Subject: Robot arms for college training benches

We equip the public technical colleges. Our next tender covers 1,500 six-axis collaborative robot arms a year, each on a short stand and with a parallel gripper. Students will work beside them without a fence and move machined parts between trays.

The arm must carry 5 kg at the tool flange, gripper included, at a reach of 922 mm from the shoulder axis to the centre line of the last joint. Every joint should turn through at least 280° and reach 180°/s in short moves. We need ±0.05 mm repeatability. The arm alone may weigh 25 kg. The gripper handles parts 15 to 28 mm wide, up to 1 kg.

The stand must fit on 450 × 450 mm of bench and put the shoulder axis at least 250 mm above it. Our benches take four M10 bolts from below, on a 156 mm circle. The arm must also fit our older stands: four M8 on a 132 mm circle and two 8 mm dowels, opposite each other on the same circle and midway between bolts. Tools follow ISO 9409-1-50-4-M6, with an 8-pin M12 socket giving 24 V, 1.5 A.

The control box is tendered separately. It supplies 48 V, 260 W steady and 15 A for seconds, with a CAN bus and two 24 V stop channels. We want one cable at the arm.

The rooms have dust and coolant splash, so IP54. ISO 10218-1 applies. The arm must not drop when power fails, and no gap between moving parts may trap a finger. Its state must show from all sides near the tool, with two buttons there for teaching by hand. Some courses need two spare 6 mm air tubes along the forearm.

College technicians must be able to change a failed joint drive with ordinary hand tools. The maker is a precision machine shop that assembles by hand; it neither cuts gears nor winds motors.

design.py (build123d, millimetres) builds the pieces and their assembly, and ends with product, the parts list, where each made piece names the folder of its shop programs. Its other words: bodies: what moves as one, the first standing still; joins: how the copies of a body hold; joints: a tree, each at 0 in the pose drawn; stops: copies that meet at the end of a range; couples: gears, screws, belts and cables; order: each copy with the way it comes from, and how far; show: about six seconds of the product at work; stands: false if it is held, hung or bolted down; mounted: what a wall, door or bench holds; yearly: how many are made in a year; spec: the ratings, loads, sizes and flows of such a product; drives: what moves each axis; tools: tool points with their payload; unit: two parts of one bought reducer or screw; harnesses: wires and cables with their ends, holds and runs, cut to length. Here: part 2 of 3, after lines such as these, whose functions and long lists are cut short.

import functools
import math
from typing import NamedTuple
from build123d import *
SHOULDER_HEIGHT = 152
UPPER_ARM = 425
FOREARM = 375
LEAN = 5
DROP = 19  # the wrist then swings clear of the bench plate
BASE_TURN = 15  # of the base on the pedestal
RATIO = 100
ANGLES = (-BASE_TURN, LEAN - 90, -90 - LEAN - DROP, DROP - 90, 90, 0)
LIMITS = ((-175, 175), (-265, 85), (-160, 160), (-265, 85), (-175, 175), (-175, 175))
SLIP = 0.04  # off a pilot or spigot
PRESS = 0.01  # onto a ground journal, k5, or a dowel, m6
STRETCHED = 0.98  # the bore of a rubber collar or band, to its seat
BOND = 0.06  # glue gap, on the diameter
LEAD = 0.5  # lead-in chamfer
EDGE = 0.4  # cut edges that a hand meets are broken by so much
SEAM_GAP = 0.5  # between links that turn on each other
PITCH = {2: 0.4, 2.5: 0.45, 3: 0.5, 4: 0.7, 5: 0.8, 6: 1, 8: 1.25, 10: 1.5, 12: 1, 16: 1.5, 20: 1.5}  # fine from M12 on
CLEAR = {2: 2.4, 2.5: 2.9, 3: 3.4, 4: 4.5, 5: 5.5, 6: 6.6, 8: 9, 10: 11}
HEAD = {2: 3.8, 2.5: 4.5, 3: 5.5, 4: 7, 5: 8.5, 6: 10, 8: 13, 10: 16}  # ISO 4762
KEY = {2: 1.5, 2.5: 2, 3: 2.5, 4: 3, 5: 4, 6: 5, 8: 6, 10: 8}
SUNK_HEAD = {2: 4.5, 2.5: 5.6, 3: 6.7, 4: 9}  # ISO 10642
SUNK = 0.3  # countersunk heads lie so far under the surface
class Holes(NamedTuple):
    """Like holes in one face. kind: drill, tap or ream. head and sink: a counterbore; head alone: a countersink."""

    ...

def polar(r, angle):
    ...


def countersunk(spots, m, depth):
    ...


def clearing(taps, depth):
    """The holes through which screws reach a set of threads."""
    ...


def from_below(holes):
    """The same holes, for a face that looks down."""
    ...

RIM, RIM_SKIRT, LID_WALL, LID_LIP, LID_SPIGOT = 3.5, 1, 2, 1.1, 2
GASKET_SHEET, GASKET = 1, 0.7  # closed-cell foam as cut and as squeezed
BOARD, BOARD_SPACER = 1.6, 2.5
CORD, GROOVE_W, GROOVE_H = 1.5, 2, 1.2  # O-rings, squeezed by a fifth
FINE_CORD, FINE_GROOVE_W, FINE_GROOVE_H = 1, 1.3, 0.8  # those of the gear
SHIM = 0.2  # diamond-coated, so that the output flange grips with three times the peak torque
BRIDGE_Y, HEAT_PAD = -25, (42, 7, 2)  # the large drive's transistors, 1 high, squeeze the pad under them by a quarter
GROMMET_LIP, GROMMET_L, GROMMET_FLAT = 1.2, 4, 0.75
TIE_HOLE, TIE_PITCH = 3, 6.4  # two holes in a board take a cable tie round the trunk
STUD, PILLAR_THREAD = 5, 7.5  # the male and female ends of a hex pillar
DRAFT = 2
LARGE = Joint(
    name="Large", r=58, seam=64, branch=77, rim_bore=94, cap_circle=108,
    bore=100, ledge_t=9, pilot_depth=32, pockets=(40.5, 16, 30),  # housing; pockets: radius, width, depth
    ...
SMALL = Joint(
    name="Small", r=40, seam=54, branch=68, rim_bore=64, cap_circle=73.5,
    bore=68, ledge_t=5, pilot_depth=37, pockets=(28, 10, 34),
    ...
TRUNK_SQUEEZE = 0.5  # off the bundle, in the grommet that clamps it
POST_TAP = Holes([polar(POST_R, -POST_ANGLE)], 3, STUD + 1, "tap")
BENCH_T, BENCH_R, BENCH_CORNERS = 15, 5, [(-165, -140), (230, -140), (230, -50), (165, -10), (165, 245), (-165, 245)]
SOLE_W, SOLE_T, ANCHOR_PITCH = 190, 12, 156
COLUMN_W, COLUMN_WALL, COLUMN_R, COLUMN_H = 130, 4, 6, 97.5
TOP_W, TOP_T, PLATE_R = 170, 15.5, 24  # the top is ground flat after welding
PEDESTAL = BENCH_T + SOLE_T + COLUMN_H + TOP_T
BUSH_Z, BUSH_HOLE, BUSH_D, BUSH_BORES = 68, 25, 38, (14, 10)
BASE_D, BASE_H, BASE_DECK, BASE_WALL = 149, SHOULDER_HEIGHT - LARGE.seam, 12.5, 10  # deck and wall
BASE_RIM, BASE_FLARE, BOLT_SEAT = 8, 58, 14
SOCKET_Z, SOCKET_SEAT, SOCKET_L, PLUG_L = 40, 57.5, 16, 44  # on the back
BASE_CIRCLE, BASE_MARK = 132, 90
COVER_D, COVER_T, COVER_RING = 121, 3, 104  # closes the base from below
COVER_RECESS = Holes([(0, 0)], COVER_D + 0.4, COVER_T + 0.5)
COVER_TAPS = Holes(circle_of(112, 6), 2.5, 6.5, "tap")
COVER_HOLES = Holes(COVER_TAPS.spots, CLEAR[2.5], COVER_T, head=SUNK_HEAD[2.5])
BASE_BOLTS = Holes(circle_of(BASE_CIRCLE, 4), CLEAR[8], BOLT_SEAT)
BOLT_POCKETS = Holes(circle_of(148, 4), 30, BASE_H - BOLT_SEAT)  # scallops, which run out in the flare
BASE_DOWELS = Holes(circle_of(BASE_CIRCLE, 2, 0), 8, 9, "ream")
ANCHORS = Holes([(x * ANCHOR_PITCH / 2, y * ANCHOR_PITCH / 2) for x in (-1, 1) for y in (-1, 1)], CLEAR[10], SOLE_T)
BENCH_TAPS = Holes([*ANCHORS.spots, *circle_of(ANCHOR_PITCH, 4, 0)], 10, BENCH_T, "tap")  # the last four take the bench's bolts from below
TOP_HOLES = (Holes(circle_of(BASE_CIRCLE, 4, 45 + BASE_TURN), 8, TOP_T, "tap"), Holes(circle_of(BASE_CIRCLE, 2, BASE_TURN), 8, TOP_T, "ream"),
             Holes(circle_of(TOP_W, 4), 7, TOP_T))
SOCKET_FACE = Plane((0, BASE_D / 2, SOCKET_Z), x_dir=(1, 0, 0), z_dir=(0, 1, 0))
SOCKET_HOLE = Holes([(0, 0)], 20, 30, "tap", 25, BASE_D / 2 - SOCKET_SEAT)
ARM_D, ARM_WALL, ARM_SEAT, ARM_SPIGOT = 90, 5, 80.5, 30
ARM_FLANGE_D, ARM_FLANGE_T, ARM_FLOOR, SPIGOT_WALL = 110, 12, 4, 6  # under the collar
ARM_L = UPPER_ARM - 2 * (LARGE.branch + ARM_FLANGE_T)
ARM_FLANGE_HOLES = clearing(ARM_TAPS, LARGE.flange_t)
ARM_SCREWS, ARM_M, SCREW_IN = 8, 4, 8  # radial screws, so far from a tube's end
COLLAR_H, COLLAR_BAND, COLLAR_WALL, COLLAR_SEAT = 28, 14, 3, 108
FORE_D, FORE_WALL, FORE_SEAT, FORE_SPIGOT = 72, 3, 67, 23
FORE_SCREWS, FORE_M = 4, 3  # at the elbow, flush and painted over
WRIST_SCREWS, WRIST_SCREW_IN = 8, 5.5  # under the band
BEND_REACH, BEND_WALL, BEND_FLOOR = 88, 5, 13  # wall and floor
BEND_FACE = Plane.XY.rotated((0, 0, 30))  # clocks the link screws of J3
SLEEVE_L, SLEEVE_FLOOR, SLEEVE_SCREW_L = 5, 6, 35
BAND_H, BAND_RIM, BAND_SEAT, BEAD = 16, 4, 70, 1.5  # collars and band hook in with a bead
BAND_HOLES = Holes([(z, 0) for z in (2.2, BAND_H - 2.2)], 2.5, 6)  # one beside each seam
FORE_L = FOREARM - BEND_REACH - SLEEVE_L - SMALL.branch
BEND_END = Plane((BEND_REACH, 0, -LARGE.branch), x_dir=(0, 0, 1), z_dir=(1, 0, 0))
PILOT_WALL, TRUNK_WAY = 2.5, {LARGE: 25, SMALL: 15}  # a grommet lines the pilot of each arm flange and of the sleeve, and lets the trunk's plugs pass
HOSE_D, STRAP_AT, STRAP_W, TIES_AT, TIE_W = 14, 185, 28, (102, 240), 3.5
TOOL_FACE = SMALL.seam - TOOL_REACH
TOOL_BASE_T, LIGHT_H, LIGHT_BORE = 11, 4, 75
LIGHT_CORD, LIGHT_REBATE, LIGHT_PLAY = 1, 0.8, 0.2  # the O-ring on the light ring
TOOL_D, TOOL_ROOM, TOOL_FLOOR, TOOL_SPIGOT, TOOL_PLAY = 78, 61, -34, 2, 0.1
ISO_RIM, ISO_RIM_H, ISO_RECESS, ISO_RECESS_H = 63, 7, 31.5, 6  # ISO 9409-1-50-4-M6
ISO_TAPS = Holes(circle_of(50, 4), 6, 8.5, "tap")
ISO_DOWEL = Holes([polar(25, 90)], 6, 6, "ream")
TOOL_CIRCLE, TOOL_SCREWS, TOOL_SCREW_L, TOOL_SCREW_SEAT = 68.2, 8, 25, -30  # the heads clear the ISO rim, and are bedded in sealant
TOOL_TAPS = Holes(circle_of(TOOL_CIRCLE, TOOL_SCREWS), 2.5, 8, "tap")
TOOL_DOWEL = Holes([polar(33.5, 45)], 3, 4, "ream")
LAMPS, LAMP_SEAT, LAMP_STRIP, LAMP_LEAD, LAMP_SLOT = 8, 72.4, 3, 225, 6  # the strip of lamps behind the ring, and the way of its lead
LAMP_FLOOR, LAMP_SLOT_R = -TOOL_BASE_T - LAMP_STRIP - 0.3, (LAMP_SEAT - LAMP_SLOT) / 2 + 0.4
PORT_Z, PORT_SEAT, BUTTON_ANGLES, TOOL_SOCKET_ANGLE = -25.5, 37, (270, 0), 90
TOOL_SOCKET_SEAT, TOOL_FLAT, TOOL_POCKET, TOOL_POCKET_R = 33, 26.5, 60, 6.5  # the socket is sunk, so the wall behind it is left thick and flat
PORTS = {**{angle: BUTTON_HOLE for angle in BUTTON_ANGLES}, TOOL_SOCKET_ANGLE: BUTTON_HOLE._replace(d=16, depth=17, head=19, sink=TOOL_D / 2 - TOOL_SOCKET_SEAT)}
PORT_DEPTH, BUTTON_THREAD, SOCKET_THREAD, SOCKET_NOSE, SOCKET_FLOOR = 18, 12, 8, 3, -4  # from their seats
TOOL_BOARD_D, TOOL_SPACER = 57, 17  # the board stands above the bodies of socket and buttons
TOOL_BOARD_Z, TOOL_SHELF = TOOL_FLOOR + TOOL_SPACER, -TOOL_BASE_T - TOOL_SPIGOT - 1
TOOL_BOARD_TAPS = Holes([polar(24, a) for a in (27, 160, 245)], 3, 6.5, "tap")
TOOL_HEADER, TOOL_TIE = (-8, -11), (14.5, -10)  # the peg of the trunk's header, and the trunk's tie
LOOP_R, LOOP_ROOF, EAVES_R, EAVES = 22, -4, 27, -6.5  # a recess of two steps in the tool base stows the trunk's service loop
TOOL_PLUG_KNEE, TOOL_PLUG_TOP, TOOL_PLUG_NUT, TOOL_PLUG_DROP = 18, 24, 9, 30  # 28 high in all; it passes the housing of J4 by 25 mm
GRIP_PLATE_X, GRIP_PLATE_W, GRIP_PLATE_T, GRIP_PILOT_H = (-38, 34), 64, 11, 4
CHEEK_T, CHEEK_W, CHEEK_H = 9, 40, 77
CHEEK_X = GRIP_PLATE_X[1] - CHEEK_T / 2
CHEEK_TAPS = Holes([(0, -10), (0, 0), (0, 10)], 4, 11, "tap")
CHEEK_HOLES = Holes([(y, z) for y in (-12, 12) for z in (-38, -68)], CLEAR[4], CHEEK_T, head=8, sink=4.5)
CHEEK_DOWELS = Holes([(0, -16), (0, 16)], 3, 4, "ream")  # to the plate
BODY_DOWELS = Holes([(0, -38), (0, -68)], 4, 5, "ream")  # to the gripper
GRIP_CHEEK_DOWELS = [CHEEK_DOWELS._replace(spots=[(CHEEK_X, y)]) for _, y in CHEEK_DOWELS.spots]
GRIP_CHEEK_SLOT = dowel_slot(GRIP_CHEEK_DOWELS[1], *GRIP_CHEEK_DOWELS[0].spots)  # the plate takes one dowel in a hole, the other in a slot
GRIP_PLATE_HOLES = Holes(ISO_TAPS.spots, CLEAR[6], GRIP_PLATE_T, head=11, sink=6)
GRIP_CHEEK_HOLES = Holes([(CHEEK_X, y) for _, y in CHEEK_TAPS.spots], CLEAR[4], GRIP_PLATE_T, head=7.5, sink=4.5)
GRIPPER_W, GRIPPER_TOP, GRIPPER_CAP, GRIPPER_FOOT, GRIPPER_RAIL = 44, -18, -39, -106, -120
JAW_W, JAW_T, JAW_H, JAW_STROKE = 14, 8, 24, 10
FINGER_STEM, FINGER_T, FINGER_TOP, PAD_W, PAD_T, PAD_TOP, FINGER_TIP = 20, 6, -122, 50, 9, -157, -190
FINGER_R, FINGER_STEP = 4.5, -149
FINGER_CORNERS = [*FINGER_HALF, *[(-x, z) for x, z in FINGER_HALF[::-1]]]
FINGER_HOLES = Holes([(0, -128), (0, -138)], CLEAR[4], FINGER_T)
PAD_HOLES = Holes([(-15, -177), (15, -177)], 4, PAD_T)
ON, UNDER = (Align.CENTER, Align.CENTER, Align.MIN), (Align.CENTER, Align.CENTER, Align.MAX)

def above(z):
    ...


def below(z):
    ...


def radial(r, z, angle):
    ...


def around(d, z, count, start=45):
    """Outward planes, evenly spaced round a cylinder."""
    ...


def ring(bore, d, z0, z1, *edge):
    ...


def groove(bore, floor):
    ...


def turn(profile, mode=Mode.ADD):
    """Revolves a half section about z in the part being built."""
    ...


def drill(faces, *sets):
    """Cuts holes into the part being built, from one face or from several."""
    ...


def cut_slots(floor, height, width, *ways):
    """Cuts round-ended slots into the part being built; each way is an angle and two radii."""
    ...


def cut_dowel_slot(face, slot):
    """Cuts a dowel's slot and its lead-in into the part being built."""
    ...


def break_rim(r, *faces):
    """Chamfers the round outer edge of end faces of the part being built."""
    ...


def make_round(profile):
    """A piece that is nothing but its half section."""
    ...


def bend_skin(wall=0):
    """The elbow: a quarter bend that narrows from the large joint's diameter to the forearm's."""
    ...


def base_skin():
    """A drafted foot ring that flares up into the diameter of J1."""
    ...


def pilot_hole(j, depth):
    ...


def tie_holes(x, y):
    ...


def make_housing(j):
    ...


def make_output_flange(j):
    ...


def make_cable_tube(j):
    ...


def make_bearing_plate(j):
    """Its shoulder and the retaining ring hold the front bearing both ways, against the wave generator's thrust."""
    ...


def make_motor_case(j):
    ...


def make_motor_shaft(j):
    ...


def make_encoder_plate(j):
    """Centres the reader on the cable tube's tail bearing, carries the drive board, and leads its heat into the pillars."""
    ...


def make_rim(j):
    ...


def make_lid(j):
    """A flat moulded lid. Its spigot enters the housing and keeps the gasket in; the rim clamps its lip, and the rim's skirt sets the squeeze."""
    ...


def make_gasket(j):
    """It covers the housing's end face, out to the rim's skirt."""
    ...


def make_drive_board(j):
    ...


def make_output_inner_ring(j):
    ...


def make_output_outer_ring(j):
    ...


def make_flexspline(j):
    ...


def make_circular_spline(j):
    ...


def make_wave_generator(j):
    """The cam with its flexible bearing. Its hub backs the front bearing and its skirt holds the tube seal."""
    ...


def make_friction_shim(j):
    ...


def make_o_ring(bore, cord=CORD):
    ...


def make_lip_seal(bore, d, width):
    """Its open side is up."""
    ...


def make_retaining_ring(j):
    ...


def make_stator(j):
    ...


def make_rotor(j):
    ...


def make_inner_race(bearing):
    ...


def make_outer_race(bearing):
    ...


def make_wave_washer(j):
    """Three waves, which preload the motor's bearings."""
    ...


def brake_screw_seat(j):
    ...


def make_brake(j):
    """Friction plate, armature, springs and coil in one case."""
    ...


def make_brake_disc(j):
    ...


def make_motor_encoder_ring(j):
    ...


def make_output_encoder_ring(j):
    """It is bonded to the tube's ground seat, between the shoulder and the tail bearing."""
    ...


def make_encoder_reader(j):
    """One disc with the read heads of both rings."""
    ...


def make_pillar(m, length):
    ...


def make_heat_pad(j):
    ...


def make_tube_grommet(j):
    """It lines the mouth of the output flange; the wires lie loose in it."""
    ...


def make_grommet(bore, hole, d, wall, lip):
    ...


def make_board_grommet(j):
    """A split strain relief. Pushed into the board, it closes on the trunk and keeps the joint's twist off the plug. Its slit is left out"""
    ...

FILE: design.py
# ================================================================ fasteners
@functools.cache
def make_screw(m, length):
    """ISO 4762."""
    with BuildPart() as screw:
        turn([(0, -length), (m / 2, -length, 0.12 * m), (m / 2, 0), (HEAD[m] / 2, 0), (HEAD[m] / 2, m, 0.1 * m), (0, m)])
        with BuildSketch(above(m)):
            RegularPolygon(KEY[m] / 2, 6, major_radius=False)
        extrude(amount=-0.55 * m, mode=Mode.SUBTRACT)
    return screw.part


@functools.cache
def make_sunk_screw(m, length):
    """ISO 10642."""
    with BuildPart() as screw:
        turn([(0, -length), (m / 2, -length, 0.1 * m), (m / 2, (m - SUNK_HEAD[m]) / 2), (SUNK_HEAD[m] / 2, 0), (0, 0)])
        with BuildSketch():
            RegularPolygon(0.32 * m, 6, major_radius=False)
        extrude(amount=-0.44 * m, mode=Mode.SUBTRACT)
    return screw.part


@functools.cache
def make_dowel(d, length=None):
    """ISO 2338 m6, two diameters long unless a length is given."""
    r, top = (d + PRESS) / 2, length or 2 * d
    return make_round([(0, 0), (r, 0, d / 10), (r, top, d / 10), (0, top)])


# ================================================================ pedestal and base
def make_plate(width, thickness, *holes, overhangs=False):
    with BuildPart() as plate:
        with BuildSketch():
            RectangleRounded(width, width, PLATE_R)
        extrude(amount=thickness)
        lower, _, upper = plate.edges().group_by(Axis.Z)
        chamfer(upper + lower if overhangs else upper, EDGE)
        drill(above(thickness), *holes)
    return plate.part


def make_bench_plate():
    with BuildPart() as plate:
        with BuildSketch():
            fillet(Polygon(*BENCH_CORNERS, align=None).vertices(), BENCH_R)
        extrude(amount=BENCH_T)
        chamfer(plate.edges().group_by(Axis.Z)[-1], EDGE)
        drill(above(BENCH_T), BENCH_TAPS)
    return plate.part


def make_pedestal_sole():
    return make_plate(SOLE_W, SOLE_T, ANCHORS)


def make_pedestal_top():
    return make_plate(TOP_W, TOP_T, *TOP_HOLES, overhangs=True)


def make_pedestal_column():
    with BuildPart() as column:
        with BuildSketch():
            RectangleRounded(COLUMN_W, COLUMN_W, COLUMN_R)
            RectangleRounded(COLUMN_W - 2 * COLUMN_WALL, COLUMN_W - 2 * COLUMN_WALL, COLUMN_R - COLUMN_WALL, mode=Mode.SUBTRACT)
        extrude(amount=COLUMN_H)
        drill([radial(COLUMN_W / 2, BUSH_Z - SOLE_T, a) for a in (90, 270)], Holes([(0, 0)], BUSH_HOLE, COLUMN_WALL))
    return column.part


def make_pedestal_bush(bore):
    return make_grommet(bore, BUSH_HOLE, BUSH_D, COLUMN_WALL, 6)


def base_room(foot=0):
    r, roof = LARGE.r - BASE_WALL, BASE_H - BASE_DECK
    cone = Solid.make_cone(r + (roof - foot) * math.tan(math.radians(DRAFT)), r, roof - foot, above(foot))
    return cone.fillet(6, [cone.edges().sort_by(Axis.Z)[-1]])


def make_base():
    with BuildPart() as base:
        add(base_skin())
        break_rim(LARGE.r, above(BASE_H))
        break_rim(BASE_D / 2, below(0))
        add(base_room(), mode=Mode.SUBTRACT)
        drill(above(BASE_H), pilot_hole(LARGE, BASE_DECK), LARGE.link_taps, LARGE.dowel_hole, LARGE.mark(BASE_MARK), BOLT_POCKETS)
        drill(above(BOLT_SEAT), BASE_BOLTS)
        drill(below(0), BASE_DOWELS, COVER_RECESS)
        turn(groove(COVER_RING, COVER_RECESS.depth), Mode.SUBTRACT)
        drill(below(COVER_RECESS.depth), COVER_TAPS)
        drill(SOCKET_FACE, SOCKET_HOLE)
    return base.part


def make_base_cover():
    """Its outer face is up."""
    with BuildPart() as cover:
        Cylinder(COVER_D / 2, COVER_T, align=ON)
        drill(above(COVER_T), COVER_HOLES)
    return cover.part


def make_base_socket():
    return make_round([(0, -10), (10, -10, LEAD), (10, 0), (12.3, 0), (12.3, 4), (11.5, 4), (11.5, SOCKET_L, LEAD), (0, SOCKET_L)])


def make_base_plug():
    end = SOCKET_L + PLUG_L
    return make_round([(0, SOCKET_L), (11.5, SOCKET_L), (11.5, 9), (13.5, 9, 1), (13.5, 26, 1), (11, 26), (11, end - 10), (8.5, end), (0, end)])


# ================================================================ upper arm and forearm
def tube_profile(d, wall, seat, spigot, length):
    """A link's tube, bored at both ends for the spigots."""
    bore, deep = d / 2 - wall, spigot + 4
    return [(seat / 2, 0, LEAD), (d / 2, 0, 0.3), (d / 2, length, 0.3), (seat / 2, length, LEAD), (seat / 2, length - deep), (bore, length - deep), (bore, deep), (seat / 2, deep)]


ARM_TUBE = tube_profile(ARM_D, ARM_WALL, ARM_SEAT, ARM_SPIGOT, ARM_L)
FORE_TUBE = tube_profile(FORE_D, FORE_WALL, FORE_SEAT, FORE_SPIGOT, FORE_L)


def wrist_screw_faces(d, z):
    """They lie between the sleeve's long screws."""
    return [Plane(face.location * Rot(0, 0, 90)) for face in around(d, z, WRIST_SCREWS, 180 / WRIST_SCREWS)]


ARM_TUBE_FACES = around(ARM_D, SCREW_IN, ARM_SCREWS) + around(ARM_D, ARM_L - SCREW_IN, ARM_SCREWS)
FORE_TUBE_FACES = around(FORE_D, SCREW_IN, FORE_SCREWS) + wrist_screw_faces(FORE_D, FORE_L - WRIST_SCREW_IN)
SLEEVE_FACES = wrist_screw_faces(FORE_SEAT, SLEEVE_L + WRIST_SCREW_IN)


def radial_tap(m):
    return Holes([(0, 0)], m, SPIGOT_WALL + 0.5, "tap")


def make_upper_arm_tube():
    with BuildPart() as tube:
        turn(ARM_TUBE)
        drill(ARM_TUBE_FACES, countersunk([(0, 0)], ARM_M, ARM_WALL))
    return tube.part


def make_forearm_tube():
    with BuildPart() as tube:
        turn(FORE_TUBE)
        drill(FORE_TUBE_FACES, countersunk([(0, 0)], FORE_M, FORE_WALL))
    return tube.part


def adapter_profile(j, outside, seat, play, spigot, floor):
    """From a housing's branch face to a tube: pilot, flange, spigot."""
    pilot, r, bore, shoulder = (j.pilot - SLIP) / 2, (seat - play) / 2, seat / 2 - SPIGOT_WALL, outside[-1][1]
    way = j.pilot / 2 - PILOT_WALL
    return [(way, -j.pilot_h, LEAD), (pilot, -j.pilot_h, LEAD), (pilot, 0), *outside, (r, shoulder), (r, shoulder + spigot, 1), (bore, shoulder + spigot, LEAD),
            (bore, floor), (way, floor, LEAD)]


ARM_FLANGE = adapter_profile(LARGE, [(COLLAR_SEAT / 2, 0), (COLLAR_SEAT / 2, BEAD), (ARM_FLANGE_D / 2, BEAD), (ARM_FLANGE_D / 2, LARGE.flange_t, LEAD),
                                     (ARM_D / 2, LARGE.flange_t), (ARM_D / 2, ARM_FLANGE_T)], ARM_SEAT, BOND, ARM_SPIGOT, ARM_FLOOR)
SLEEVE = adapter_profile(SMALL, [(BAND_SEAT / 2, 0), (BAND_SEAT / 2, BEAD), (FORE_D / 2, BEAD), (FORE_D / 2, SLEEVE_L, 0.3)], FORE_SEAT, SLIP, FORE_SPIGOT, SLEEVE_FLOOR)
SLEEVE_HOLES = clearing(SMALL.link_taps, SLEEVE_L + FORE_SPIGOT)


def make_arm_flange():
    with BuildPart() as flange:
        turn(ARM_FLANGE)
        turn(groove(LARGE.face_ring, 0), Mode.SUBTRACT)
        drill(below(0), ARM_FLANGE_HOLES, from_below(LARGE.dowel_hole))
        drill(around(ARM_SEAT, ARM_FLANGE_T + SCREW_IN, ARM_SCREWS), radial_tap(ARM_M))
    return flange.part


def make_trunk_grommet(j, floor):
    hole = j.pilot - 2 * PILOT_WALL
    return Pos(0, 0, -j.pilot_h) * make_grommet(TRUNK_WAY[j], hole, hole + 3, j.pilot_h + floor, GROMMET_LIP)


def collar_profile():
    flange, bead, tube, top = ARM_FLANGE_D / 2 + 0.4, COLLAR_SEAT / 2 + 0.3, ARM_D / 2, COLLAR_H
    lip = STRETCHED * tube
    return [(bead, 0), (LARGE.r, 0), (LARGE.r - 0.2, COLLAR_BAND), (tube + 2.5, top), (lip, top), (lip, top - 3),
            (tube + 1, top - 3), (flange, COLLAR_BAND - COLLAR_WALL / 2), (flange, BEAD), (bead, BEAD)]


def make_collar():
    """A rubber collar; its bead hooks behind the arm flange, and it hides the screws of flange and tube."""
    return make_round(collar_profile())


def make_forearm_sleeve():
    with BuildPart() as sleeve:
        turn(SLEEVE)
        turn(groove(SMALL.face_ring, 0), Mode.SUBTRACT)
        drill(below(0), SLEEVE_HOLES, from_below(SMALL.dowel_hole))
        drill(SLEEVE_FACES, radial_tap(FORE_M))
    return sleeve.part


def make_sleeve_band():
    """White rubber, stretched over the tube's end. It seals the seam and the radial screws, and slides back to free them."""
    bead, bore, tube = STRETCHED * BAND_SEAT / 2, STRETCHED * FORE_D / 2, FORE_D / 2
    with BuildPart() as band:
        turn([(bead, 0), (SMALL.r, 0), (SMALL.r - 0.1, BAND_RIM), (tube + 0.8, BAND_H), (bore, BAND_H), (bore, BEAD), (bead, BEAD)])
        drill(radial(SMALL.r, 0, 180), BAND_HOLES)
    return band.part


def bend_room(rise=0):
    """The cored hollow of the elbow, which opens through its spigot."""
    mouth = Solid.make_cylinder(FORE_SEAT / 2 - SPIGOT_WALL, FORE_SPIGOT + 15 + rise, BEND_END.offset(-15))
    keep = Solid.make_box(200, 200, 200, Plane((BEND_REACH - BEND_WALL - 200, -100, -BEND_FLOOR - 200)))
    return (bend_skin(BEND_WALL) & keep) + mouth


def bend_screw_faces():
    return [Plane(BEND_END.location * face.location) for face in around(FORE_SEAT, SCREW_IN, FORE_SCREWS)]


def make_elbow():
    room = bend_room()
    with BuildPart() as elbow:
        add(bend_skin())
        break_rim(LARGE.r, Plane.XY)
        break_rim(FORE_D / 2, BEND_END)
        with Locations(BEND_END):
            add(make_round([(0, 0), ((FORE_SEAT - BOND) / 2, 0), ((FORE_SEAT - BOND) / 2, FORE_SPIGOT, 1), (0, FORE_SPIGOT)]))
        add(room, mode=Mode.SUBTRACT)
        drill(Plane.XY, pilot_hole(LARGE, BEND_FLOOR), LARGE.mark(0))
        drill(BEND_FACE, LARGE.link_taps, LARGE.dowel_hole)
        drill(bend_screw_faces(), radial_tap(FORE_M))
    return elbow.part


def make_band(width, thickness):
    """A strap or tie round the forearm and the air line on it."""
    with BuildPart() as band:
        for more, mode in ((thickness, Mode.ADD), (0, Mode.SUBTRACT)):
            r, small, centre = FORE_D / 2 + more, HOSE_D / 2 + more, (FORE_D + HOSE_D) / 2 + 0.5
            angle = math.degrees(math.acos((r - small) / centre))
            (x0, y0), (x1, y1) = polar(r, angle), polar(small, angle)
            with BuildSketch():
                with BuildLine():
                    ThreePointArc((x0, y0), (-r, 0), (x0, -y0))
                    Line((x0, -y0), (centre + x1, -y1))
                    ThreePointArc((centre + x1, -y1), (centre + small, 0), (centre + x1, y1))
                    Line((centre + x1, y1), (x0, y0))
                make_face()
            extrude(amount=width / 2, both=True, mode=mode)
    return band.part


# ================================================================ tool end
TOOL_BASE = [(SMALL.pilot / 2, LOOP_ROOF, LEAD), (LOOP_R, LOOP_ROOF), (LOOP_R, EAVES, LEAD), (EAVES_R, EAVES), (EAVES_R, -TOOL_BASE_T, LEAD),
             (TOOL_ROOM / 2 - 2, -TOOL_BASE_T), (TOOL_ROOM / 2 - 2, -TOOL_BASE_T - TOOL_SPIGOT),
             ((TOOL_ROOM - TOOL_PLAY) / 2, -TOOL_BASE_T - TOOL_SPIGOT, 0.3), ((TOOL_ROOM - TOOL_PLAY) / 2, -TOOL_BASE_T), (SMALL.r, -TOOL_BASE_T, 0.3),
             (SMALL.r, 0, 0.3), (SMALL.pilot / 2, 0, LEAD)]
TOOL_FLANGE = [(0, TOOL_FACE + ISO_RECESS_H), (ISO_RECESS / 2, TOOL_FACE + ISO_RECESS_H), (ISO_RECESS / 2, TOOL_FACE, LEAD), (ISO_RIM / 2, TOOL_FACE, LEAD),
               (ISO_RIM / 2, TOOL_FACE + ISO_RIM_H), (TOOL_D / 2, TOOL_FACE + ISO_RIM_H, 0.8), (TOOL_D / 2, -TOOL_BASE_T - LIGHT_H),
               (LIGHT_BORE / 2 - 0.1, -TOOL_BASE_T - LIGHT_H), (LIGHT_BORE / 2 - 0.1, LAMP_FLOOR), (LAMP_SEAT / 2, LAMP_FLOOR),
               (LAMP_SEAT / 2, -TOOL_BASE_T), (TOOL_ROOM / 2, -TOOL_BASE_T, LEAD), (TOOL_ROOM / 2, TOOL_SHELF), (TOOL_FLAT - 0.5, TOOL_SHELF),
               (TOOL_FLAT - 0.5, TOOL_FLOOR), (0, TOOL_FLOOR)]
TOOL_SCREW_HOLES = Holes(TOOL_TAPS.spots, CLEAR[TOOL_TAPS.d], -TOOL_BASE_T - TOOL_FACE, head=HEAD[TOOL_TAPS.d] + 0.4, sink=TOOL_SCREW_SEAT - TOOL_FACE)
LAMP_WAY = (LAMP_LEAD, TOOL_ROOM / 2 - LAMP_SLOT, LAMP_SLOT_R)


def make_tool_base():
    with BuildPart() as base:
        turn(TOOL_BASE)
        drill(Plane.XY, SMALL.link_taps, SMALL.dowel_hole, SMALL.mark(0))
        drill(below(-TOOL_BASE_T), TOOL_TAPS, from_below(TOOL_DOWEL))
    return base.part


def make_tool_flange():
    with BuildPart() as flange:
        turn(TOOL_FLANGE)
        with BuildSketch(above(TOOL_FLOOR)) as room:
            Circle(TOOL_POCKET / 2)
            with Locations((0, TOOL_FLAT)):
                Rectangle(TOOL_D, TOOL_D, align=(Align.CENTER, Align.MIN), mode=Mode.SUBTRACT)
            fillet(room.vertices().group_by(Axis.Y)[-1], TOOL_POCKET_R)
        extrude(amount=TOOL_SHELF - TOOL_FLOOR, mode=Mode.SUBTRACT)
        cut_slots(-TOOL_BASE_T - LAMP_SLOT, LAMP_SLOT, LAMP_SLOT, LAMP_WAY)
        drill(below(TOOL_FACE), ISO_TAPS, ISO_DOWEL, TOOL_SCREW_HOLES)
        drill(above(-TOOL_BASE_T), TOOL_DOWEL)
        drill(above(TOOL_FLOOR), TOOL_BOARD_TAPS)
        for angle, hole in PORTS.items():
            drill(radial(TOOL_D / 2, PORT_Z, angle), hole)
    return flange.part


def make_lamp_strip():
    """A self-adhesive strip, whose lamps shine straight into the light ring."""
    foot = LAMP_FLOOR + 0.2
    with BuildPart() as strip:
        turn(ring(LAMP_SEAT + 2 * BOND, LAMP_SEAT + 0.7, foot, foot + LAMP_STRIP))
        with Locations(above(foot + LAMP_STRIP / 2)), PolarLocations(LAMP_SEAT / 2 + 0.7, LAMPS, 180 / LAMPS):
            Box(0.8, 2, 2)
    return strip.part


def make_light_ring():
    """Bonded to the tool flange; an O-ring in its rebate seals it to the tool base."""
    bore, r, rebate = LIGHT_BORE / 2, SMALL.r - 0.2, LIGHT_BORE / 2 + 1.3 * LIGHT_CORD
    return make_round([(bore, -LIGHT_H), (TOOL_D / 2, -LIGHT_H), (r, -1), (r, -LIGHT_PLAY), (rebate, -LIGHT_PLAY), (rebate, -LIGHT_REBATE), (bore + 0.1, -LIGHT_REBATE)])


def tool_board_outline():
    """A disc with a flat behind the socket, and holes for the tie and the screws."""
    with BuildSketch() as outline:
        Circle(TOOL_BOARD_D / 2)
        with Locations((0, TOOL_FLAT - 1)):
            Rectangle(TOOL_D, TOOL_D, align=(Align.CENTER, Align.MIN), mode=Mode.SUBTRACT)
        with Locations(*tie_holes(*TOOL_TIE)):
            Circle(TIE_HOLE / 2, mode=Mode.SUBTRACT)
        with Locations(*TOOL_BOARD_TAPS.spots):
            Circle(TOOL_BOARD_TAPS.d / 2 + 0.1, mode=Mode.SUBTRACT)
    return outline.sketch


def make_tool_board():
    with BuildPart() as board:
        extrude(tool_board_outline(), BOARD)
        drill(above(BOARD), Holes([TOOL_HEADER], 3, BOARD))
    return board.part


def make_button():
    return make_round([(0, -PORT_DEPTH), (5.25, -PORT_DEPTH, LEAD), (5.25, -BUTTON_THREAD), (6, -BUTTON_THREAD, LEAD), (6, 0), (7, 0), (7, 2, LEAD),
                       (4.8, 2), (4.8, 1), (4.3, 1), (4.3, 2.2, 0.4), (0, 2.2)])


def make_tool_socket():
    """A sunk female M12 socket, IEC 61076-2-101, with potted leads. A face key drives it by two slots."""
    with BuildPart() as socket:
        turn([(0, -PORT_DEPTH), (7, -PORT_DEPTH, LEAD), (7, -SOCKET_THREAD), (8, -SOCKET_THREAD, LEAD), (8, 0), (9, 0), (9, SOCKET_NOSE, LEAD),
              (6, SOCKET_NOSE, 0.3), (6, SOCKET_FLOOR), (0, SOCKET_FLOOR)])
        with Locations((0, 0, SOCKET_NOSE)):
            Box(2, 18, 1.2, align=UNDER, mode=Mode.SUBTRACT)
    return socket.part


def make_tool_plug():
    """An angled M12 plug; its cable leaves along -x."""
    nut, neck = SOCKET_NOSE + 0.5, SOCKET_NOSE + 0.5 + TOOL_PLUG_NUT
    with BuildPart() as plug:
        turn([(0, SOCKET_FLOOR), (6, SOCKET_FLOOR, LEAD), (6, nut), (7.5, nut, LEAD), (7.5, neck, LEAD), (6.5, neck), (6.5, TOOL_PLUG_TOP, 1), (0, TOOL_PLUG_TOP)])
        with Locations(Plane((0, 0, TOOL_PLUG_KNEE), z_dir=(-1, 0, 0))):
            Cone(5, 3.5, TOOL_PLUG_DROP, align=ON)
    return plug.part


# ================================================================ gripper
GRIP_DOWEL = from_below(ISO_DOWEL)._replace(depth=GRIP_PLATE_T)
CHEEK_FACE = Plane((CHEEK_T / 2, 0, 0), x_dir=(0, 1, 0), z_dir=(1, 0, 0))
CHEEK_BACK = Plane((-CHEEK_T / 2, 0, 0), x_dir=(0, -1, 0), z_dir=(-1, 0, 0))
JAW_FACE = Plane.XZ.offset(JAW_STROKE + JAW_T + 1)  # with the jaws open
FINGER_FACE = JAW_FACE.offset(FINGER_T)
GRIPPER_FACE = Plane((CHEEK_X - CHEEK_T / 2, 0, -GRIP_PLATE_T), x_dir=(0, 1, 0), z_dir=(1, 0, 0))
GRIPPER_TAPS, JAW_TAPS = Holes(CHEEK_HOLES.spots, 4, 9, "tap"), Holes(FINGER_HOLES.spots, 4, JAW_T, "tap")


def make_gripper_plate():
    with BuildPart() as plate:
        with BuildSketch(), Locations((sum(GRIP_PLATE_X) / 2, 0)):
            RectangleRounded(GRIP_PLATE_X[1] - GRIP_PLATE_X[0], GRIP_PLATE_W, 2)
        extrude(amount=-GRIP_PLATE_T)
        turn([(0, 0), ((ISO_RECESS - SLIP) / 2, 0), ((ISO_RECESS - SLIP) / 2, GRIP_PILOT_H, LEAD), (0, GRIP_PILOT_H)])
        drill(below(-GRIP_PLATE_T), GRIP_PLATE_HOLES, GRIP_CHEEK_DOWELS[0])
        cut_dowel_slot(below(-GRIP_PLATE_T), GRIP_CHEEK_SLOT)
        drill(Plane.XY, GRIP_CHEEK_HOLES, GRIP_DOWEL)
    return plate.part


def make_gripper_cheek():
    with BuildPart() as cheek:
        Box(CHEEK_T, CHEEK_W, CHEEK_H, align=UNDER)
        drill(Plane.XY, CHEEK_TAPS, CHEEK_DOWELS)
        drill(CHEEK_FACE, CHEEK_HOLES)
        drill(CHEEK_BACK, BODY_DOWELS)
    return cheek.part


def finger_outline():
    with BuildSketch() as outline:
        Polygon(*FINGER_CORNERS, align=None)
        fillet(outline.vertices(), FINGER_R)
    return outline.sketch


def make_finger():
    with BuildPart() as finger:
        extrude(FINGER_FACE * finger_outline(), -PAD_T)
        with Locations(JAW_FACE), Locations((0, FINGER_STEP)):  # the stem is relieved to lie on the jaw
            Box(PAD_W, PAD_W, PAD_T, align=(Align.CENTER, Align.MIN, Align.MAX), mode=Mode.SUBTRACT)
        drill(FINGER_FACE, FINGER_HOLES, PAD_HOLES)
    return finger.part


def make_gripper_body():
    with BuildPart() as body:
        with BuildSketch(above(GRIPPER_FOOT)):
            RectangleRounded(GRIPPER_W, GRIPPER_W, 3)
        extrude(amount=GRIPPER_CAP - GRIPPER_FOOT)
        with BuildSketch(above(GRIPPER_CAP)):
            RectangleRounded(GRIPPER_W - 6, GRIPPER_W - 6, 3)
        extrude(amount=GRIPPER_TOP - GRIPPER_CAP)
        with BuildSketch(GRIPPER_FACE), Locations((0, -53)):  # mounting pad
            Rectangle(34, 44)
        extrude(amount=-5)
        with Locations((0, 0, GRIPPER_FOOT)):  # guide rail with its T-slot
            Box(34, 56, GRIPPER_FOOT - GRIPPER_RAIL, align=UNDER)
        with Locations((0, 0, GRIPPER_RAIL)):
            Box(JAW_W + 0.1, 2 * (JAW_STROKE + JAW_T + 1), 4, align=ON, mode=Mode.SUBTRACT)
        with Locations(*[(0, side * (JAW_STROKE / 2 + JAW_T + 1), GRIPPER_RAIL + 4) for side in (-1, 1)]):
            Box(JAW_W + 8.1, JAW_STROKE + 2 * JAW_T, 6.1, align=ON, mode=Mode.SUBTRACT)
        drill(GRIPPER_FACE, GRIPPER_TAPS, BODY_DOWELS)
    return body.part


def make_gripper_jaw():
    inward = (Align.CENTER, Align.MAX, Align.MIN)
    with BuildPart() as jaw:
        with Locations((0, -JAW_STROKE - 1, GRIPPER_RAIL - JAW_H)):
            Box(JAW_W, JAW_T, JAW_H + 5, align=inward)
        with Locations((0, -JAW_STROKE - 1, GRIPPER_RAIL + 4.05)):
            Box(JAW_W + 8, 2 * JAW_T, 6, align=inward)
        drill(JAW_FACE, JAW_TAPS)
    return jaw.part


# ================================================================ places
X, Y, Z = Vector(1, 0, 0), Vector(0, 1, 0), Vector(0, 0, 1)
ARM_WAY, FORE_WAY = Z.rotate(Axis.Y, -LEAN), X.rotate(Axis.Y, DROP)
SHOULDER = Z * (PEDESTAL + SHOULDER_HEIGHT)
ELBOW = SHOULDER + ARM_WAY * UPPER_ARM
WRIST = ELBOW + FORE_WAY * FOREARM
WRIST_STEP = SMALL.seam + SMALL.branch


def housing_at(j, centre, cap, branch):
    return Plane(centre - cap * j.seam, x_dir=branch, z_dir=cap).location


SIZES = (LARGE, LARGE, LARGE, SMALL, SMALL, SMALL)
HOUSINGS = (
    housing_at(LARGE, SHOULDER, Z, -Y),
    housing_at(LARGE, SHOULDER - Y * (LARGE.seam + LARGE.branch), -Y, ARM_WAY),
    housing_at(LARGE, ELBOW - Y * (LARGE.seam + LARGE.branch), -Y, -ARM_WAY),
    housing_at(SMALL, WRIST, Y, -FORE_WAY),
    housing_at(SMALL, WRIST - Y * WRIST_STEP, -X, Y),
    housing_at(SMALL, WRIST + (X - Y) * WRIST_STEP, Z, -X))
BRANCHES = [at * j.branch_face.location for at, j in zip(HOUSINGS, SIZES)]
STAND = Pos(0, 0, BENCH_T)
BASE = Pos(0, 0, PEDESTAL) * Rot(0, 0, BASE_TURN)
BEND = Plane(HOUSINGS[2].position, x_dir=FORE_WAY, z_dir=-Y).location
TOOL = Pos(HOUSINGS[5].position)
OUTPUTS = (BASE * Pos(0, 0, BASE_H), BRANCHES[0], BEND * BEND_FACE.location, BRANCHES[4], BRANCHES[5], TOOL)  # the face that each output is screwed to
ARM_ENDS = BRANCHES[1:3]
FORE = BEND * BEND_END.location
FORE_AXIS = Plane(ELBOW, x_dir=FORE_WAY.cross(Y), z_dir=FORE_WAY).location  # x points to the top of the forearm
HAND = TOOL * Pos(0, 0, TOOL_FACE)
CHEEK = HAND * Pos(CHEEK_X, 0, -GRIP_PLATE_T)
JAWS = (HAND, HAND * Rot(0, 0, 180))
BUSHES = [STAND * radial(COLUMN_W / 2, BUSH_Z, a).location for a in (270, 90)]
COVER = BASE * below(COVER_RECESS.depth).location
SOCKET = BASE * radial(SOCKET_SEAT, SOCKET_Z, 90).location
BUTTONS = [TOOL * radial(PORT_SEAT, PORT_Z, a).location for a in BUTTON_ANGLES]
POSTS = {k: OUTPUTS[k] * below(-LARGE.pilot_h).location * Pos(*POST_TAP.spots[0]) for k in (0, 2)}
TOOL_SOCKET = TOOL * radial(TOOL_SOCKET_SEAT, PORT_Z, TOOL_SOCKET_ANGLE).location

# ================================================================ the parts list of a joint
WHITE, ORANGE, NATURAL = "#e6e4e0 paint", "#d8431c paint", "aluminium"
CAST, BAR, SHAFT = "aluminium A356", "aluminium 6061-T6", "alloy steel 42CrMo4"  # castings are heat treated to T6 before machining


class Item(NamedTuple):
    """A piece of a joint, what carries it (output, housing or rotor), its entry in the product and its places."""

    make: object
    carrier: str
    entry: dict
    places: tuple = (Location(),)


def made(material, finish, **more):
    return {"material": material, "finish": finish, **more}


def bought(name, grams, finish="steel", **more):
    return {"bought": name, "grams": grams, "finish": finish, **more}


def rubber(name):
    return {"bought": name, "material": "rubber NBR", "finish": "black rubber"}


def on(face, holes, z=0):
    """The places of the screws in a set of holes, z above their face."""
    return [face.location * Pos(x, y, z) for x, y in holes.spots]


def threads(face, holes):
    return [{"male": False, "d": holes.d, "pitch": PITCH[holes.d], "from": face.from_local_coords((x, y, 0)), "to": face.from_local_coords((x, y, -holes.depth))}
            for x, y in holes.spots]


def thread(male, d, pitch, z0, z1):
    return {"male": male, "d": d, "pitch": pitch, "from": [0, 0, z0], "to": [0, 0, z1]}


def hex_pillar(m, length, grams):
    return bought(f"aluminium hex pillar M{m}x{length:g}, male-female", grams, NATURAL,
                  threads=[thread(True, m, PITCH[m], 0, -STUD), thread(False, m, PITCH[m], length, length - PILLAR_THREAD)])


def cap_screw(m, length):
    """Grade 12.9, tightened as 8.8 in aluminium. All screws of the arm go in with threadlocker, which also seals them."""
    return {"bought": f"ISO4762 M{m:g}x{length:g}", "finish": "blackened steel"}


def screws(carrier, m, length, face, holes):
    return Item(lambda j: make_screw(m, length), carrier, cap_screw(m, length), on(face, holes))


@functools.cache
def joint_kit(j):
    def by_size(large, small):
        return large if j is LARGE else small

    def at(z):
        return (Pos(0, 0, z),)

    def sunk_screws(m, length, face, holes):
        return Item(lambda j: make_sunk_screw(m, length), "housing", {"bought": f"ISO10642 M{m}x{length}"}, on(face, holes))

    def fine_o_ring(bore, carrier, floor):
        return Item(lambda j: make_o_ring(bore, FINE_CORD), carrier, rubber(f"ORING {bore}x{FINE_CORD}"), at(floor + FINE_GROOVE_H / 2))

    def seal(sizes, carrier, face):
        return Item(lambda j: make_lip_seal(*sizes), carrier, rubber("rotary shaft seal {}x{}x{} NBR".format(*sizes)), (face.location,))

    # Their makers supply gear, seals, brake and encoder with the flanges and bores that are ordered
    # The gear comes greased, with both splines centred on its own output bearing.
    gear = (f"strain wave reducer unit with crossed roller bearing, cup type, size {j.size}, {RATIO}:1, "
            + by_size("high torque, 140 N m average, 204 N m peak", "39 N m average, 54 N m peak"))
    motor = f"frameless servo motor {j.stator_d}x{j.stack_l} with thermistor, 48 V, 3000 rpm, " + by_size("1.8 N m, 3.3 N m peak", "0.3 N m, 0.7 N m peak")
    brake = f"spring-applied brake {j.brake_d}x{j.brake_l}, 48 V, " + by_size("2 N m, 7 W", "0.35 N m, 4 W")
    front, rear, tail = (f"ball bearing {n}-2RS {b[0]}x{b[1]}x{b[2]}" for n, b in zip(by_size((6806, 6705, 6703), (6704, 6703, 6700)), (j.front, j.rear, j.tail)))
    encoder = f"dual magnetic absolute encoder {j.rings[0]}/{j.rings[1]}, 19 and 17 bit, 3.3 V"
    pillar_l, cap, spacer = j.pillar_top - j.case_rim, j.length + GASKET, (j.pillar_m + 0.2, 2 * j.pillar_m)
    pad = Item(make_heat_pad, "housing", bought("self-adhesive thermal gap pad {}x{}x{}, 3 W/mK, 30 Shore 00".format(*HEAT_PAD), 1.7, "#7fa6c9 rubber", material="silicone"))
    return {
        "dowel": Item(lambda j: make_dowel(j.dowel), "output", {"bought": f"ISO2338 {j.dowel}x{2 * j.dowel}"}, on(Plane.XY, j.dowel_hole, -j.dowel)),
        "face O-ring": Item(lambda j: make_o_ring(j.face_ring), "output", rubber(f"ORING {j.face_ring}x{CORD}"), at(GROOVE_H / 2)),
        "output flange": Item(make_output_flange, "output", made("aluminium 7075-T6", "#77797c aluminium")),
        "cable tube": Item(make_cable_tube, "output", made(SHAFT, "steel")),
        "tube grommet": Item(make_tube_grommet, "output", rubber(f"open cable grommet {j.mouth}x{j.tube_bore}"), at(-j.pilot_h)),
        "output inner ring": Item(make_output_inner_ring, "output", bought(gear, by_size(250, 85), threads=threads(below(j.race), j.flange_taps))),
        "link screw": screws("output", j.link_m, j.link_l, above(j.flange_t), j.link_taps),
        "friction shim": Item(make_friction_shim, "output", bought(f"diamond friction shim for gear size {j.size}", by_size(3, 1.3))),
        "hub O-ring": fine_o_ring(j.hub_ring, "output", j.race - SHIM),
        "flexspline": Item(make_flexspline, "output", bought(gear, by_size(85, 28))),
        "flange screw": screws("output", j.flange_m, j.flange_l, below(j.flange_holes.sink), j.flange_taps),
        "housing": Item(make_housing, "housing", made(CAST, WHITE)),
        "lip seal": seal(j.seal, "housing", above(SEAM_GAP)),
        "output outer ring": Item(make_output_outer_ring, "housing", bought(gear, by_size(160, 55))),
        "circular spline": Item(make_circular_spline, "housing", bought(gear, by_size(490, 150), threads=threads(above(j.gear_top), j.gear_taps))),
        "gear O-ring": fine_o_ring(j.gear_ring, "housing", j.gear_top - FINE_GROOVE_H),
        "core dowel": Item(lambda j: make_dowel(j.dowel, j.core_dowel_l), "housing", {"bought": f"ISO2338 {j.dowel}x{j.core_dowel_l}"}, on(above(j.gear_flange), j.core_dowel)),
        "core screw": screws("housing", j.core_taps.d, j.core_l, below(j.gear_flange), from_below(j.core_taps)),
        "bearing plate": Item(make_bearing_plate, "housing", made(BAR, NATURAL)),
        "motor case": Item(make_motor_case, "housing", made(BAR, NATURAL)),
        "gear screw": screws("housing", j.link_m, j.gear_l, above(j.ledge_top), j.gear_taps),
        "stator": Item(make_stator, "housing", bought(motor, by_size(430, 85), "copper")),
        "front outer ring": Item(lambda j: make_outer_race(j.front), "housing", bought(front, by_size(16, 4)), at(j.front_seat)),
        "retaining ring": Item(make_retaining_ring, "housing", {"bought": f"light snap ring for a {j.front[1]} mm bore", "material": "spring steel", "flexible": True}),
        "rear outer ring": Item(lambda j: make_outer_race(j.rear), "housing", bought(rear, by_size(5, 3)), at(j.rear_seat)),
        "wave washer": Item(make_wave_washer, "housing", {"bought": f"wave washer for a {j.rear[1]} mm bearing", "material": "spring steel", "flexible": True},
                            at(j.rear_seat + j.rear[2])),
        "brake": Item(make_brake, "housing", bought(brake, by_size(170, 55), "zinc steel")),
        "brake screw": screws("housing", j.fine_m, by_size(14, 10), above(brake_screw_seat(j)), j.brake_taps),
        "pillar": Item(lambda j: make_pillar(j.pillar_m, pillar_l), "housing", hex_pillar(j.pillar_m, pillar_l, by_size(0.7, 0.5)), on(above(j.case_rim), j.pillar_taps)),
        "encoder plate": Item(make_encoder_plate, "housing", made(BAR, NATURAL)),
        "plate screw": sunk_screws(j.pillar_m, 10, above(j.encoder_top - SUNK), j.pillar_taps),
        "tail outer ring": Item(lambda j: make_outer_race(j.tail), "housing", bought(tail, by_size(3, 1.2)), at(j.tail_seat)),
        "tail inner ring": Item(lambda j: make_inner_race(j.tail), "output", bought(tail, by_size(2, 0.7)), at(j.tail_seat)),
        "encoder reader": Item(make_encoder_reader, "housing", bought(encoder, by_size(7, 4), "#1c5a34 plastic"), at(j.reader)),
        "reader screw": screws("housing", 2, 4, below(j.reader), from_below(j.reader_taps)),
        **by_size({"heat pad": pad}, {}),
        "board spacer": Item(lambda j: make_round(ring(*spacer, 0, BOARD_SPACER)), "housing",
                             bought(f"aluminium spacer {spacer[0]:g}x{spacer[1]:g}x{BOARD_SPACER}", 0.1, NATURAL), on(above(j.encoder_top), j.board_taps)),
        "drive board": Item(make_drive_board, "housing", made("FR4", "green plastic"), at(j.board)),
        "board grommet": Item(make_board_grommet, "housing", rubber(f"split strain-relief grommet {j.board_hole}x{j.trunk_d - TRUNK_SQUEEZE:g}, double-D"), at(j.board)),
        "board screw": screws("housing", j.pillar_m, 8, above(j.board + BOARD), j.board_taps),
        "gasket": Item(make_gasket, "housing", made("foam", "black rubber"), at(j.length)),
        "lid": Item(make_lid, "housing", made("PC-ABS", "#dcdcda plastic"), at(cap)),
        "rim": Item(make_rim, "housing", made(BAR, ORANGE), at(j.length)),
        "cap screw": sunk_screws(j.fine_m, 8, above(j.length + RIM), j.cap_taps),
        "motor shaft": Item(make_motor_shaft, "rotor", made(SHAFT, "steel")),
        "rotor": Item(make_rotor, "rotor", bought(motor, by_size(295, 50), "blackened steel")),
        "front inner ring": Item(lambda j: make_inner_race(j.front), "rotor", bought(front, by_size(9, 2)), at(j.front_seat)),
        "rear inner ring": Item(lambda j: make_inner_race(j.rear), "rotor", bought(rear, by_size(2, 2)), at(j.rear_seat)),
        "wave generator": Item(make_wave_generator, "rotor", bought(gear, by_size(145, 50))),
        "cam screw": screws("rotor", j.fine_m, j.fine_l, below(j.shaft_foot - j.web), j.shaft_taps),
        "tube seal": seal(j.tube_seal, "rotor", below(j.seal_top)),  # keeps the grease out of the hollow shaft, and so off brake and encoders
        "brake disc": Item(make_brake_disc, "rotor", bought(brake, by_size(18, 5), "#5a4632 plastic")),
        "motor encoder ring": Item(make_motor_encoder_ring, "rotor", bought(encoder, by_size(16, 6), "blackened steel")),
        "output encoder ring": Item(make_output_encoder_ring, "output", bought(encoder, by_size(6, 3), "blackened steel"))}


def in_joints(j, key):
    """Every copy of one piece in the three joints of its size."""
    item = joint_kit(j)[key]
    piece = item.make(j)
    frames = OUTPUTS if item.carrier == "output" else HOUSINGS
    return [frame * place * piece for frame, size in zip(frames, SIZES) if size is j for place in item.places]


def names(k, *keys):
    """The names of the copies of these pieces in joint k, counted from 0."""
    counts = {key: len(joint_kit(SIZES[k])[key].places) for key in keys}
    return [f"{SIZES[k].name} {key}-{k % 3 * count + n + 1}" for key, count in counts.items() for n in range(count)]


def name(k, key):
    return names(k, key)[0]


def copies(piece, last, first=1):
    return [f"{piece}-{n}" for n in range(first, last + 1)]


def way(frame, local=Z):
    return [round(v, 6) for v in (frame * Pos(local)).position - frame.position]


def spot(frame, *local):
    return [round(v, 3) for v in (frame * Pos(*local)).position]


# ================================================================ bodies, joins and order of assembly
AXES = ("base", "shoulder", "elbow", "wrist 1", "wrist 2", "wrist 3")
LINKS = ("foot", "turret", "upper arm", "forearm", "inner wrist", "outer wrist", "tool end")
HOUSED_IN = (*LINKS[1:3], *LINKS[2:6])  # J1 and J2 turn about their outputs
OUTPUT_ON = (*LINKS[:2], *LINKS[3:])


def carried(k, carrier):
    return names(k, *[key for key, item in joint_kit(SIZES[k]).items() if item.carrier == carrier])


def bodies():
    links = {link: [] for link in LINKS}
    links["foot"] += ["Bench plate-1", "Pedestal sole-1", "Base-1", "Tie post-1"]
    links["upper arm"] += ["Upper arm tube-1", *copies("Arm flange", 2), *copies("Arm flange dowel", 2), *copies("Arm flange screw", 16),
                           *copies("Upper arm screw", 2 * ARM_SCREWS), *copies("Collar", 2), *copies("Arm flange O-ring", 2), *copies("Arm flange grommet", 2)]
    links["forearm"] += ["Elbow-1", "Forearm tube-1", "Forearm sleeve-1", "Sleeve dowel-1", *copies("Sleeve screw", 8), *copies("Forearm screw", FORE_SCREWS + WRIST_SCREWS),
                         "Sleeve O-ring-1", "Sleeve grommet-1", "Sleeve band-1", "Tie post-2", "Strap-1", *copies("Cable tie", 2)]
    links["tool end"] += ["Tool base-1", "Light ring-1", "Light O-ring-1", "Lamp strip-1", "Tool flange-1", "Tool dowel-1", *copies("Tool screw", TOOL_SCREWS),
                          "Tool board-1", *copies("Tool board spacer", 3), *copies("Tool board screw", 3), *copies("Button", 2), "Tool socket-1", "Tool plug-1",
                          "Gripper dowel-1", "Gripper plate-1", *copies("Gripper plate screw", 4), "Gripper cheek-1", *copies("Cheek dowel", 2),
                          *copies("Cheek screw", 3), "Gripper body-1", *copies("Body dowel", 2), *copies("Gripper screw", 4)]
    for k, axis in enumerate(AXES):
        links[HOUSED_IN[k]] += carried(k, "housing")
        links[OUTPUT_ON[k]] += carried(k, "output")
        links[f"{axis} rotor"] = carried(k, "rotor")
    for n, jaw in enumerate(("front jaw", "rear jaw"), 1):
        links[jaw] = [f"Gripper jaw-{n}", f"Finger-{n}", *copies("Finger screw", 2 * n, 2 * n - 1)]
    return links


def link_of(k):
    """The piece that the output of joint k is screwed to."""
    return ("Base-1", name(0, "housing"), "Elbow-1", name(4, "housing"), name(5, "housing"), "Tool base-1")[k]


def post_of(k):
    return f"Tie post-{list(POSTS).index(k) + 1}"


def joint_joins(k):
    pairs = {"glue": [("stator", "motor case"), ("rotor", "motor shaft"), ("motor encoder ring", "motor shaft"), ("output encoder ring", "cable tube"),
                      ("heat pad", "encoder plate"), ("cable tube", "output flange")],
             "press": [("front inner ring", "motor shaft"), ("rear inner ring", "motor shaft"), ("lip seal", "housing"), ("tube seal", "wave generator"),
                       ("tube grommet", "output flange"), ("tail inner ring", "cable tube"), ("core dowel", "circular spline")]}
    return [[name(k, "dowel"), link_of(k), "press"], *[[*names(k, *pair), how] for how, some in pairs.items() for pair in some if pair[0] in joint_kit(SIZES[k])]]


def axis_of(k):
    """Positive turns follow the controller's sense."""
    return way(HOUSINGS[k], Z if k < 3 else -Z)


def hinges(k):
    line = {"type": "hinge", "axis": axis_of(k)}
    return [{"name": AXES[k], "on": LINKS[k], "moves": LINKS[k + 1], "at": spot(HOUSINGS[k], 0, 0, SIZES[k].race), **line, "range": [v - ANGLES[k] for v in LIMITS[k]]},
            {"name": f"{AXES[k]} rotor", "on": HOUSED_IN[k], "moves": f"{AXES[k]} rotor", "at": spot(HOUSINGS[k], 0, 0, SIZES[k].stack), **line}]


def put(pieces, source=None, travel=60, **more):
    step = {"put": [pieces] if isinstance(pieces, str) else pieces, **more}
    return {**step, "from": list(source), "travel": travel} if source is not None else step


def joint_groups(k):
    """The core of joint k is built aside. The cable tube cures in a jig that centres its tail on the flange's gear pilot."""
    up, down, axis = way(HOUSINGS[k]), way(HOUSINGS[k], -Z), AXES[k]

    def each(source, *keys):
        return [put(names(k, key), source) for key in keys]

    def bearing(which, source):
        return put(names(k, f"{which} inner ring", f"{which} outer ring"), source)

    groups = {
        "end shield": [put(names(k, "bearing plate")), bearing("front", up), *each(up, "retaining ring")],
        "shaft": [put(names(k, "motor shaft")), *each(up, "rotor"), bearing("rear", up), put(f"@{axis} end shield", down),
                  *each(down, "wave generator", "cam screw", "tube seal")],
        "motor": [put(names(k, "motor case")), *each(down, "stator", "wave washer"), put(f"@{axis} shaft", down), put(names(k, "brake", "brake disc"), up),
                  *each(up, "brake screw", "motor encoder ring", "pillar")],
        "output": [put(names(k, "output flange")), *each(up, "cable tube"), *each(down, "tube grommet"),
                   *[put(names(k, key), up, SIZES[k].length) for key in ("hub O-ring", "friction shim")]],
        "reader": [put(names(k, "encoder plate")), *each(down, "encoder reader", "reader screw")],
        "core": [put(names(k, "circular spline", "output outer ring", "output inner ring", "flexspline")), *each(up, "core dowel", "gear O-ring"),
                 put(f"@{axis} motor", up), *each(down, "core screw"), put(f"@{axis} output", down, SIZES[k].length), *each(down, "flange screw", "face O-ring"),
                 *each(up, "output encoder ring"), put(f"@{axis} reader", up), bearing("tail", up), *each(up, "plate screw")]}
    if k in POSTS:
        groups["core"].append(put(post_of(k), down))
    return [{"group": f"{axis} {title}", "steps": steps} for title, steps in groups.items()]


def core_steps(k):
    """The core of joint k is screwed to its link."""
    return [put(pieces, way(HOUSINGS[k]), SIZES[k].length) for pieces in (names(k, "dowel"), f"@{AXES[k]} core", names(k, "link screw"))]


def housing_steps(k):
    return [put(names(k, "housing")), put(names(k, "lip seal"), way(HOUSINGS[k], -Z))]


def joint_steps(k):
    """The next link joins the arm at joint k: its housing goes over the core, or its core into the housing. Screws and board follow from the cap side."""
    up, j = way(HOUSINGS[k]), SIZES[k]
    inside = [names(k, key) for key in ("gear screw", "heat pad", "board spacer", "drive board", "board screw", "board grommet") if key in joint_kit(j)]
    return [put(f"@{LINKS[k + 1]}", up if k < 2 else way(HOUSINGS[k], -Z), j.length), *[put(pieces, up, j.length) for pieces in inside]]


def cap_steps(k):
    return [put(names(k, key), way(HOUSINGS[k]), 20) for key in ("gasket", "lid", "rim", "cap screw")]


def radial_steps(piece, places, first, **more):
    return [put(f"{piece}-{n}", way(place), 14, **more) for n, place in enumerate(places, first)]


ARM = ARM_ENDS[0] * Pos(0, 0, ARM_FLANGE_T)
ARM_SCREWS_AT = [ARM * face.location * Pos(0, 0, -SUNK) for face in ARM_TUBE_FACES]
FORE_SCREWS_AT = [FORE * face.location * Pos(0, 0, -SUNK) for face in FORE_TUBE_FACES]


def arm_end_steps(n, outward):
    """An arm flange is screwed to the empty housing of J2 or J3."""
    return [*housing_steps(n), *[put(f"{piece}-{n}", outward) for piece in ("Arm flange dowel", "Arm flange O-ring", "Arm flange", "Arm flange grommet")],
            put(copies("Arm flange screw", 8 * n, 8 * n - 7), outward)]


def order():
    collars_back = {"Collar-1": list(ARM_WAY * 40), "Collar-2": list(ARM_WAY * -40)}
    groups = {
        "foot": [put("Base-1"), put("Base socket-1", way(SOCKET)), *core_steps(0), put("Cover O-ring-1", -Z), put("Base cover-1", -Z), put(copies("Cover screw", 6), -Z)],
        "turret": [*housing_steps(0), *core_steps(1)],
        "elbow end": arm_end_steps(2, -ARM_WAY),
        "upper arm": [*arm_end_steps(1, ARM_WAY), put("Upper arm tube-1", ARM_WAY), put("Collar-1", ARM_WAY, ARM_L + 20), put("Collar-2", ARM_WAY),
                      put("@elbow end", ARM_WAY), *radial_steps("Upper arm screw", ARM_SCREWS_AT, 1, aside=collars_back)],
        "wrist end": [*housing_steps(3), put("Sleeve dowel-1", -FORE_WAY), put("Sleeve O-ring-1", -FORE_WAY), put("Forearm sleeve-1", -FORE_WAY),
                      put(copies("Sleeve screw", 8), -FORE_WAY), put("Sleeve grommet-1", -FORE_WAY)],
        "forearm": [put("Elbow-1"), *core_steps(2), put("Forearm tube-1", FORE_WAY), *radial_steps("Forearm screw", FORE_SCREWS_AT[:FORE_SCREWS], 1),
                    put("Sleeve band-1", FORE_WAY), put("@wrist end", FORE_WAY),
                    *radial_steps("Forearm screw", FORE_SCREWS_AT[FORE_SCREWS:], FORE_SCREWS + 1, aside={"Sleeve band-1": list(FORE_WAY * -25)})],
        "inner wrist": [*housing_steps(4), *core_steps(3)],
        "outer wrist": [*housing_steps(5), *core_steps(4)],
        "tool end": [put("Tool base-1"), put("Tool dowel-1", -Z), *core_steps(5)],
        "tool flange": [put("Tool flange-1"), put(copies("Tool board spacer", 3), Z), *[put(f"Button-{n}", way(place)) for n, place in enumerate(BUTTONS, 1)],
                        put("Tool socket-1", way(TOOL_SOCKET)), put("Tool board-1", Z), put(copies("Tool board screw", 3), Z),
                        put("Lamp strip-1", Z), put("Light ring-1", Z), put("Light O-ring-1", Z)],
        "bracket": [put("Gripper cheek-1"), put(copies("Body dowel", 2), -X), put(copies("Cheek dowel", 2), Z), put("Gripper plate-1", Z),
                    put(copies("Cheek screw", 3), Z), put("Gripper dowel-1", Z)],
        "gripper": [put(["Gripper body-1", *copies("Gripper jaw", 2)]), put("Finger-1", -Y), put(copies("Finger screw", 2), -Y),
                    put("Finger-2", Y), put(copies("Finger screw", 4, 3), Y)]}
    return [
        *[group for k in range(6) for group in joint_groups(k)], *[{"group": title, "steps": steps} for title, steps in groups.items()],
        put("Bench plate-1"), put("Pedestal sole-1", Z), put("Pedestal column-1", Z), put("Pedestal top-1", Z), put(copies("Anchor bolt", 4), Z, 35),
        put("Pedestal bush-1", -Y), put("Rear bush-1", Y), put(copies("Base dowel", 2), Z), put("@foot", Z), put(copies("Base bolt", 4), Z, 110),
        *[step for k in range(6) for step in joint_steps(k)],
        put("@tool flange", -Z), put(copies("Tool screw", TOOL_SCREWS), -Z), *[step for k in range(6) for step in cap_steps(k)],
        put("@bracket", -Z), put(copies("Gripper plate screw", 4), -Z, 100), put("@gripper", -X), put(copies("Gripper screw", 4), X),
        put("Tool plug-1", way(TOOL_SOCKET)), put("Base plug-1", way(SOCKET)), put(copies("Cable tie", 2), in_place="tied"), put("Strap-1", in_place="wound")]


# ================================================================ wiring
# 48 V comes from the control box through the base socket: 5.5 A, 15 A for seconds, behind the box's slow 8 A fuse. The socket's shell earths the base.
# The box's chopper burns braking energy from 51 V on. Without it, each drive trips at 53 V and shorts its motor, and each board has a suppressor diode:
# it stands off 54 V and holds the 6.6 A of a braking large joint to 74 V. The parts on that rail bear 100 V; the tool's converter is switched off it above 57 V.
# The trunk carries the supply from drive to drive, with CAN on a twisted pair and two 24 V stop channels: AWG18 on 8.5 A contacts as far as J4, and
# AWG20 behind the slow 5 A fuse at the inlet of each wrist drive.
# Each drive makes 12 V for its gate drivers, and from that 3.3 V for its controller. Its J3 feeds the motor and J4 the brake, fused at 0.5 A; J5 reads
# both encoders and J6 the winding's thermistor. Once open, a brake is held at half voltage.
# The stop button on the control box gives a stop of category 1: the drives halt and hold the arm until the brakes are in, and after 0.5 s the box opens
# STO1 and STO2. Either takes the supply off the gate drivers and the brake switch. The box sends test pulses on both, and each drive reads back its switches.
# The tool board makes 24 V: 1.5 A for the M12 socket and the gripper, behind a self-resetting breaker of 2 A, and 0.06 A for the lamp strip, fused at
# 0.125 A. It reads both buttons. The socket's two outputs sink 0.5 A each and protect themselves; its analogue output gives 0 to 10 V.
TRUNK = ("+48V", "GND", "CANH", "CANL", "STO1", "STO2")
WRIST_INLET = ("+48V_IN", *TRUNK[1:])
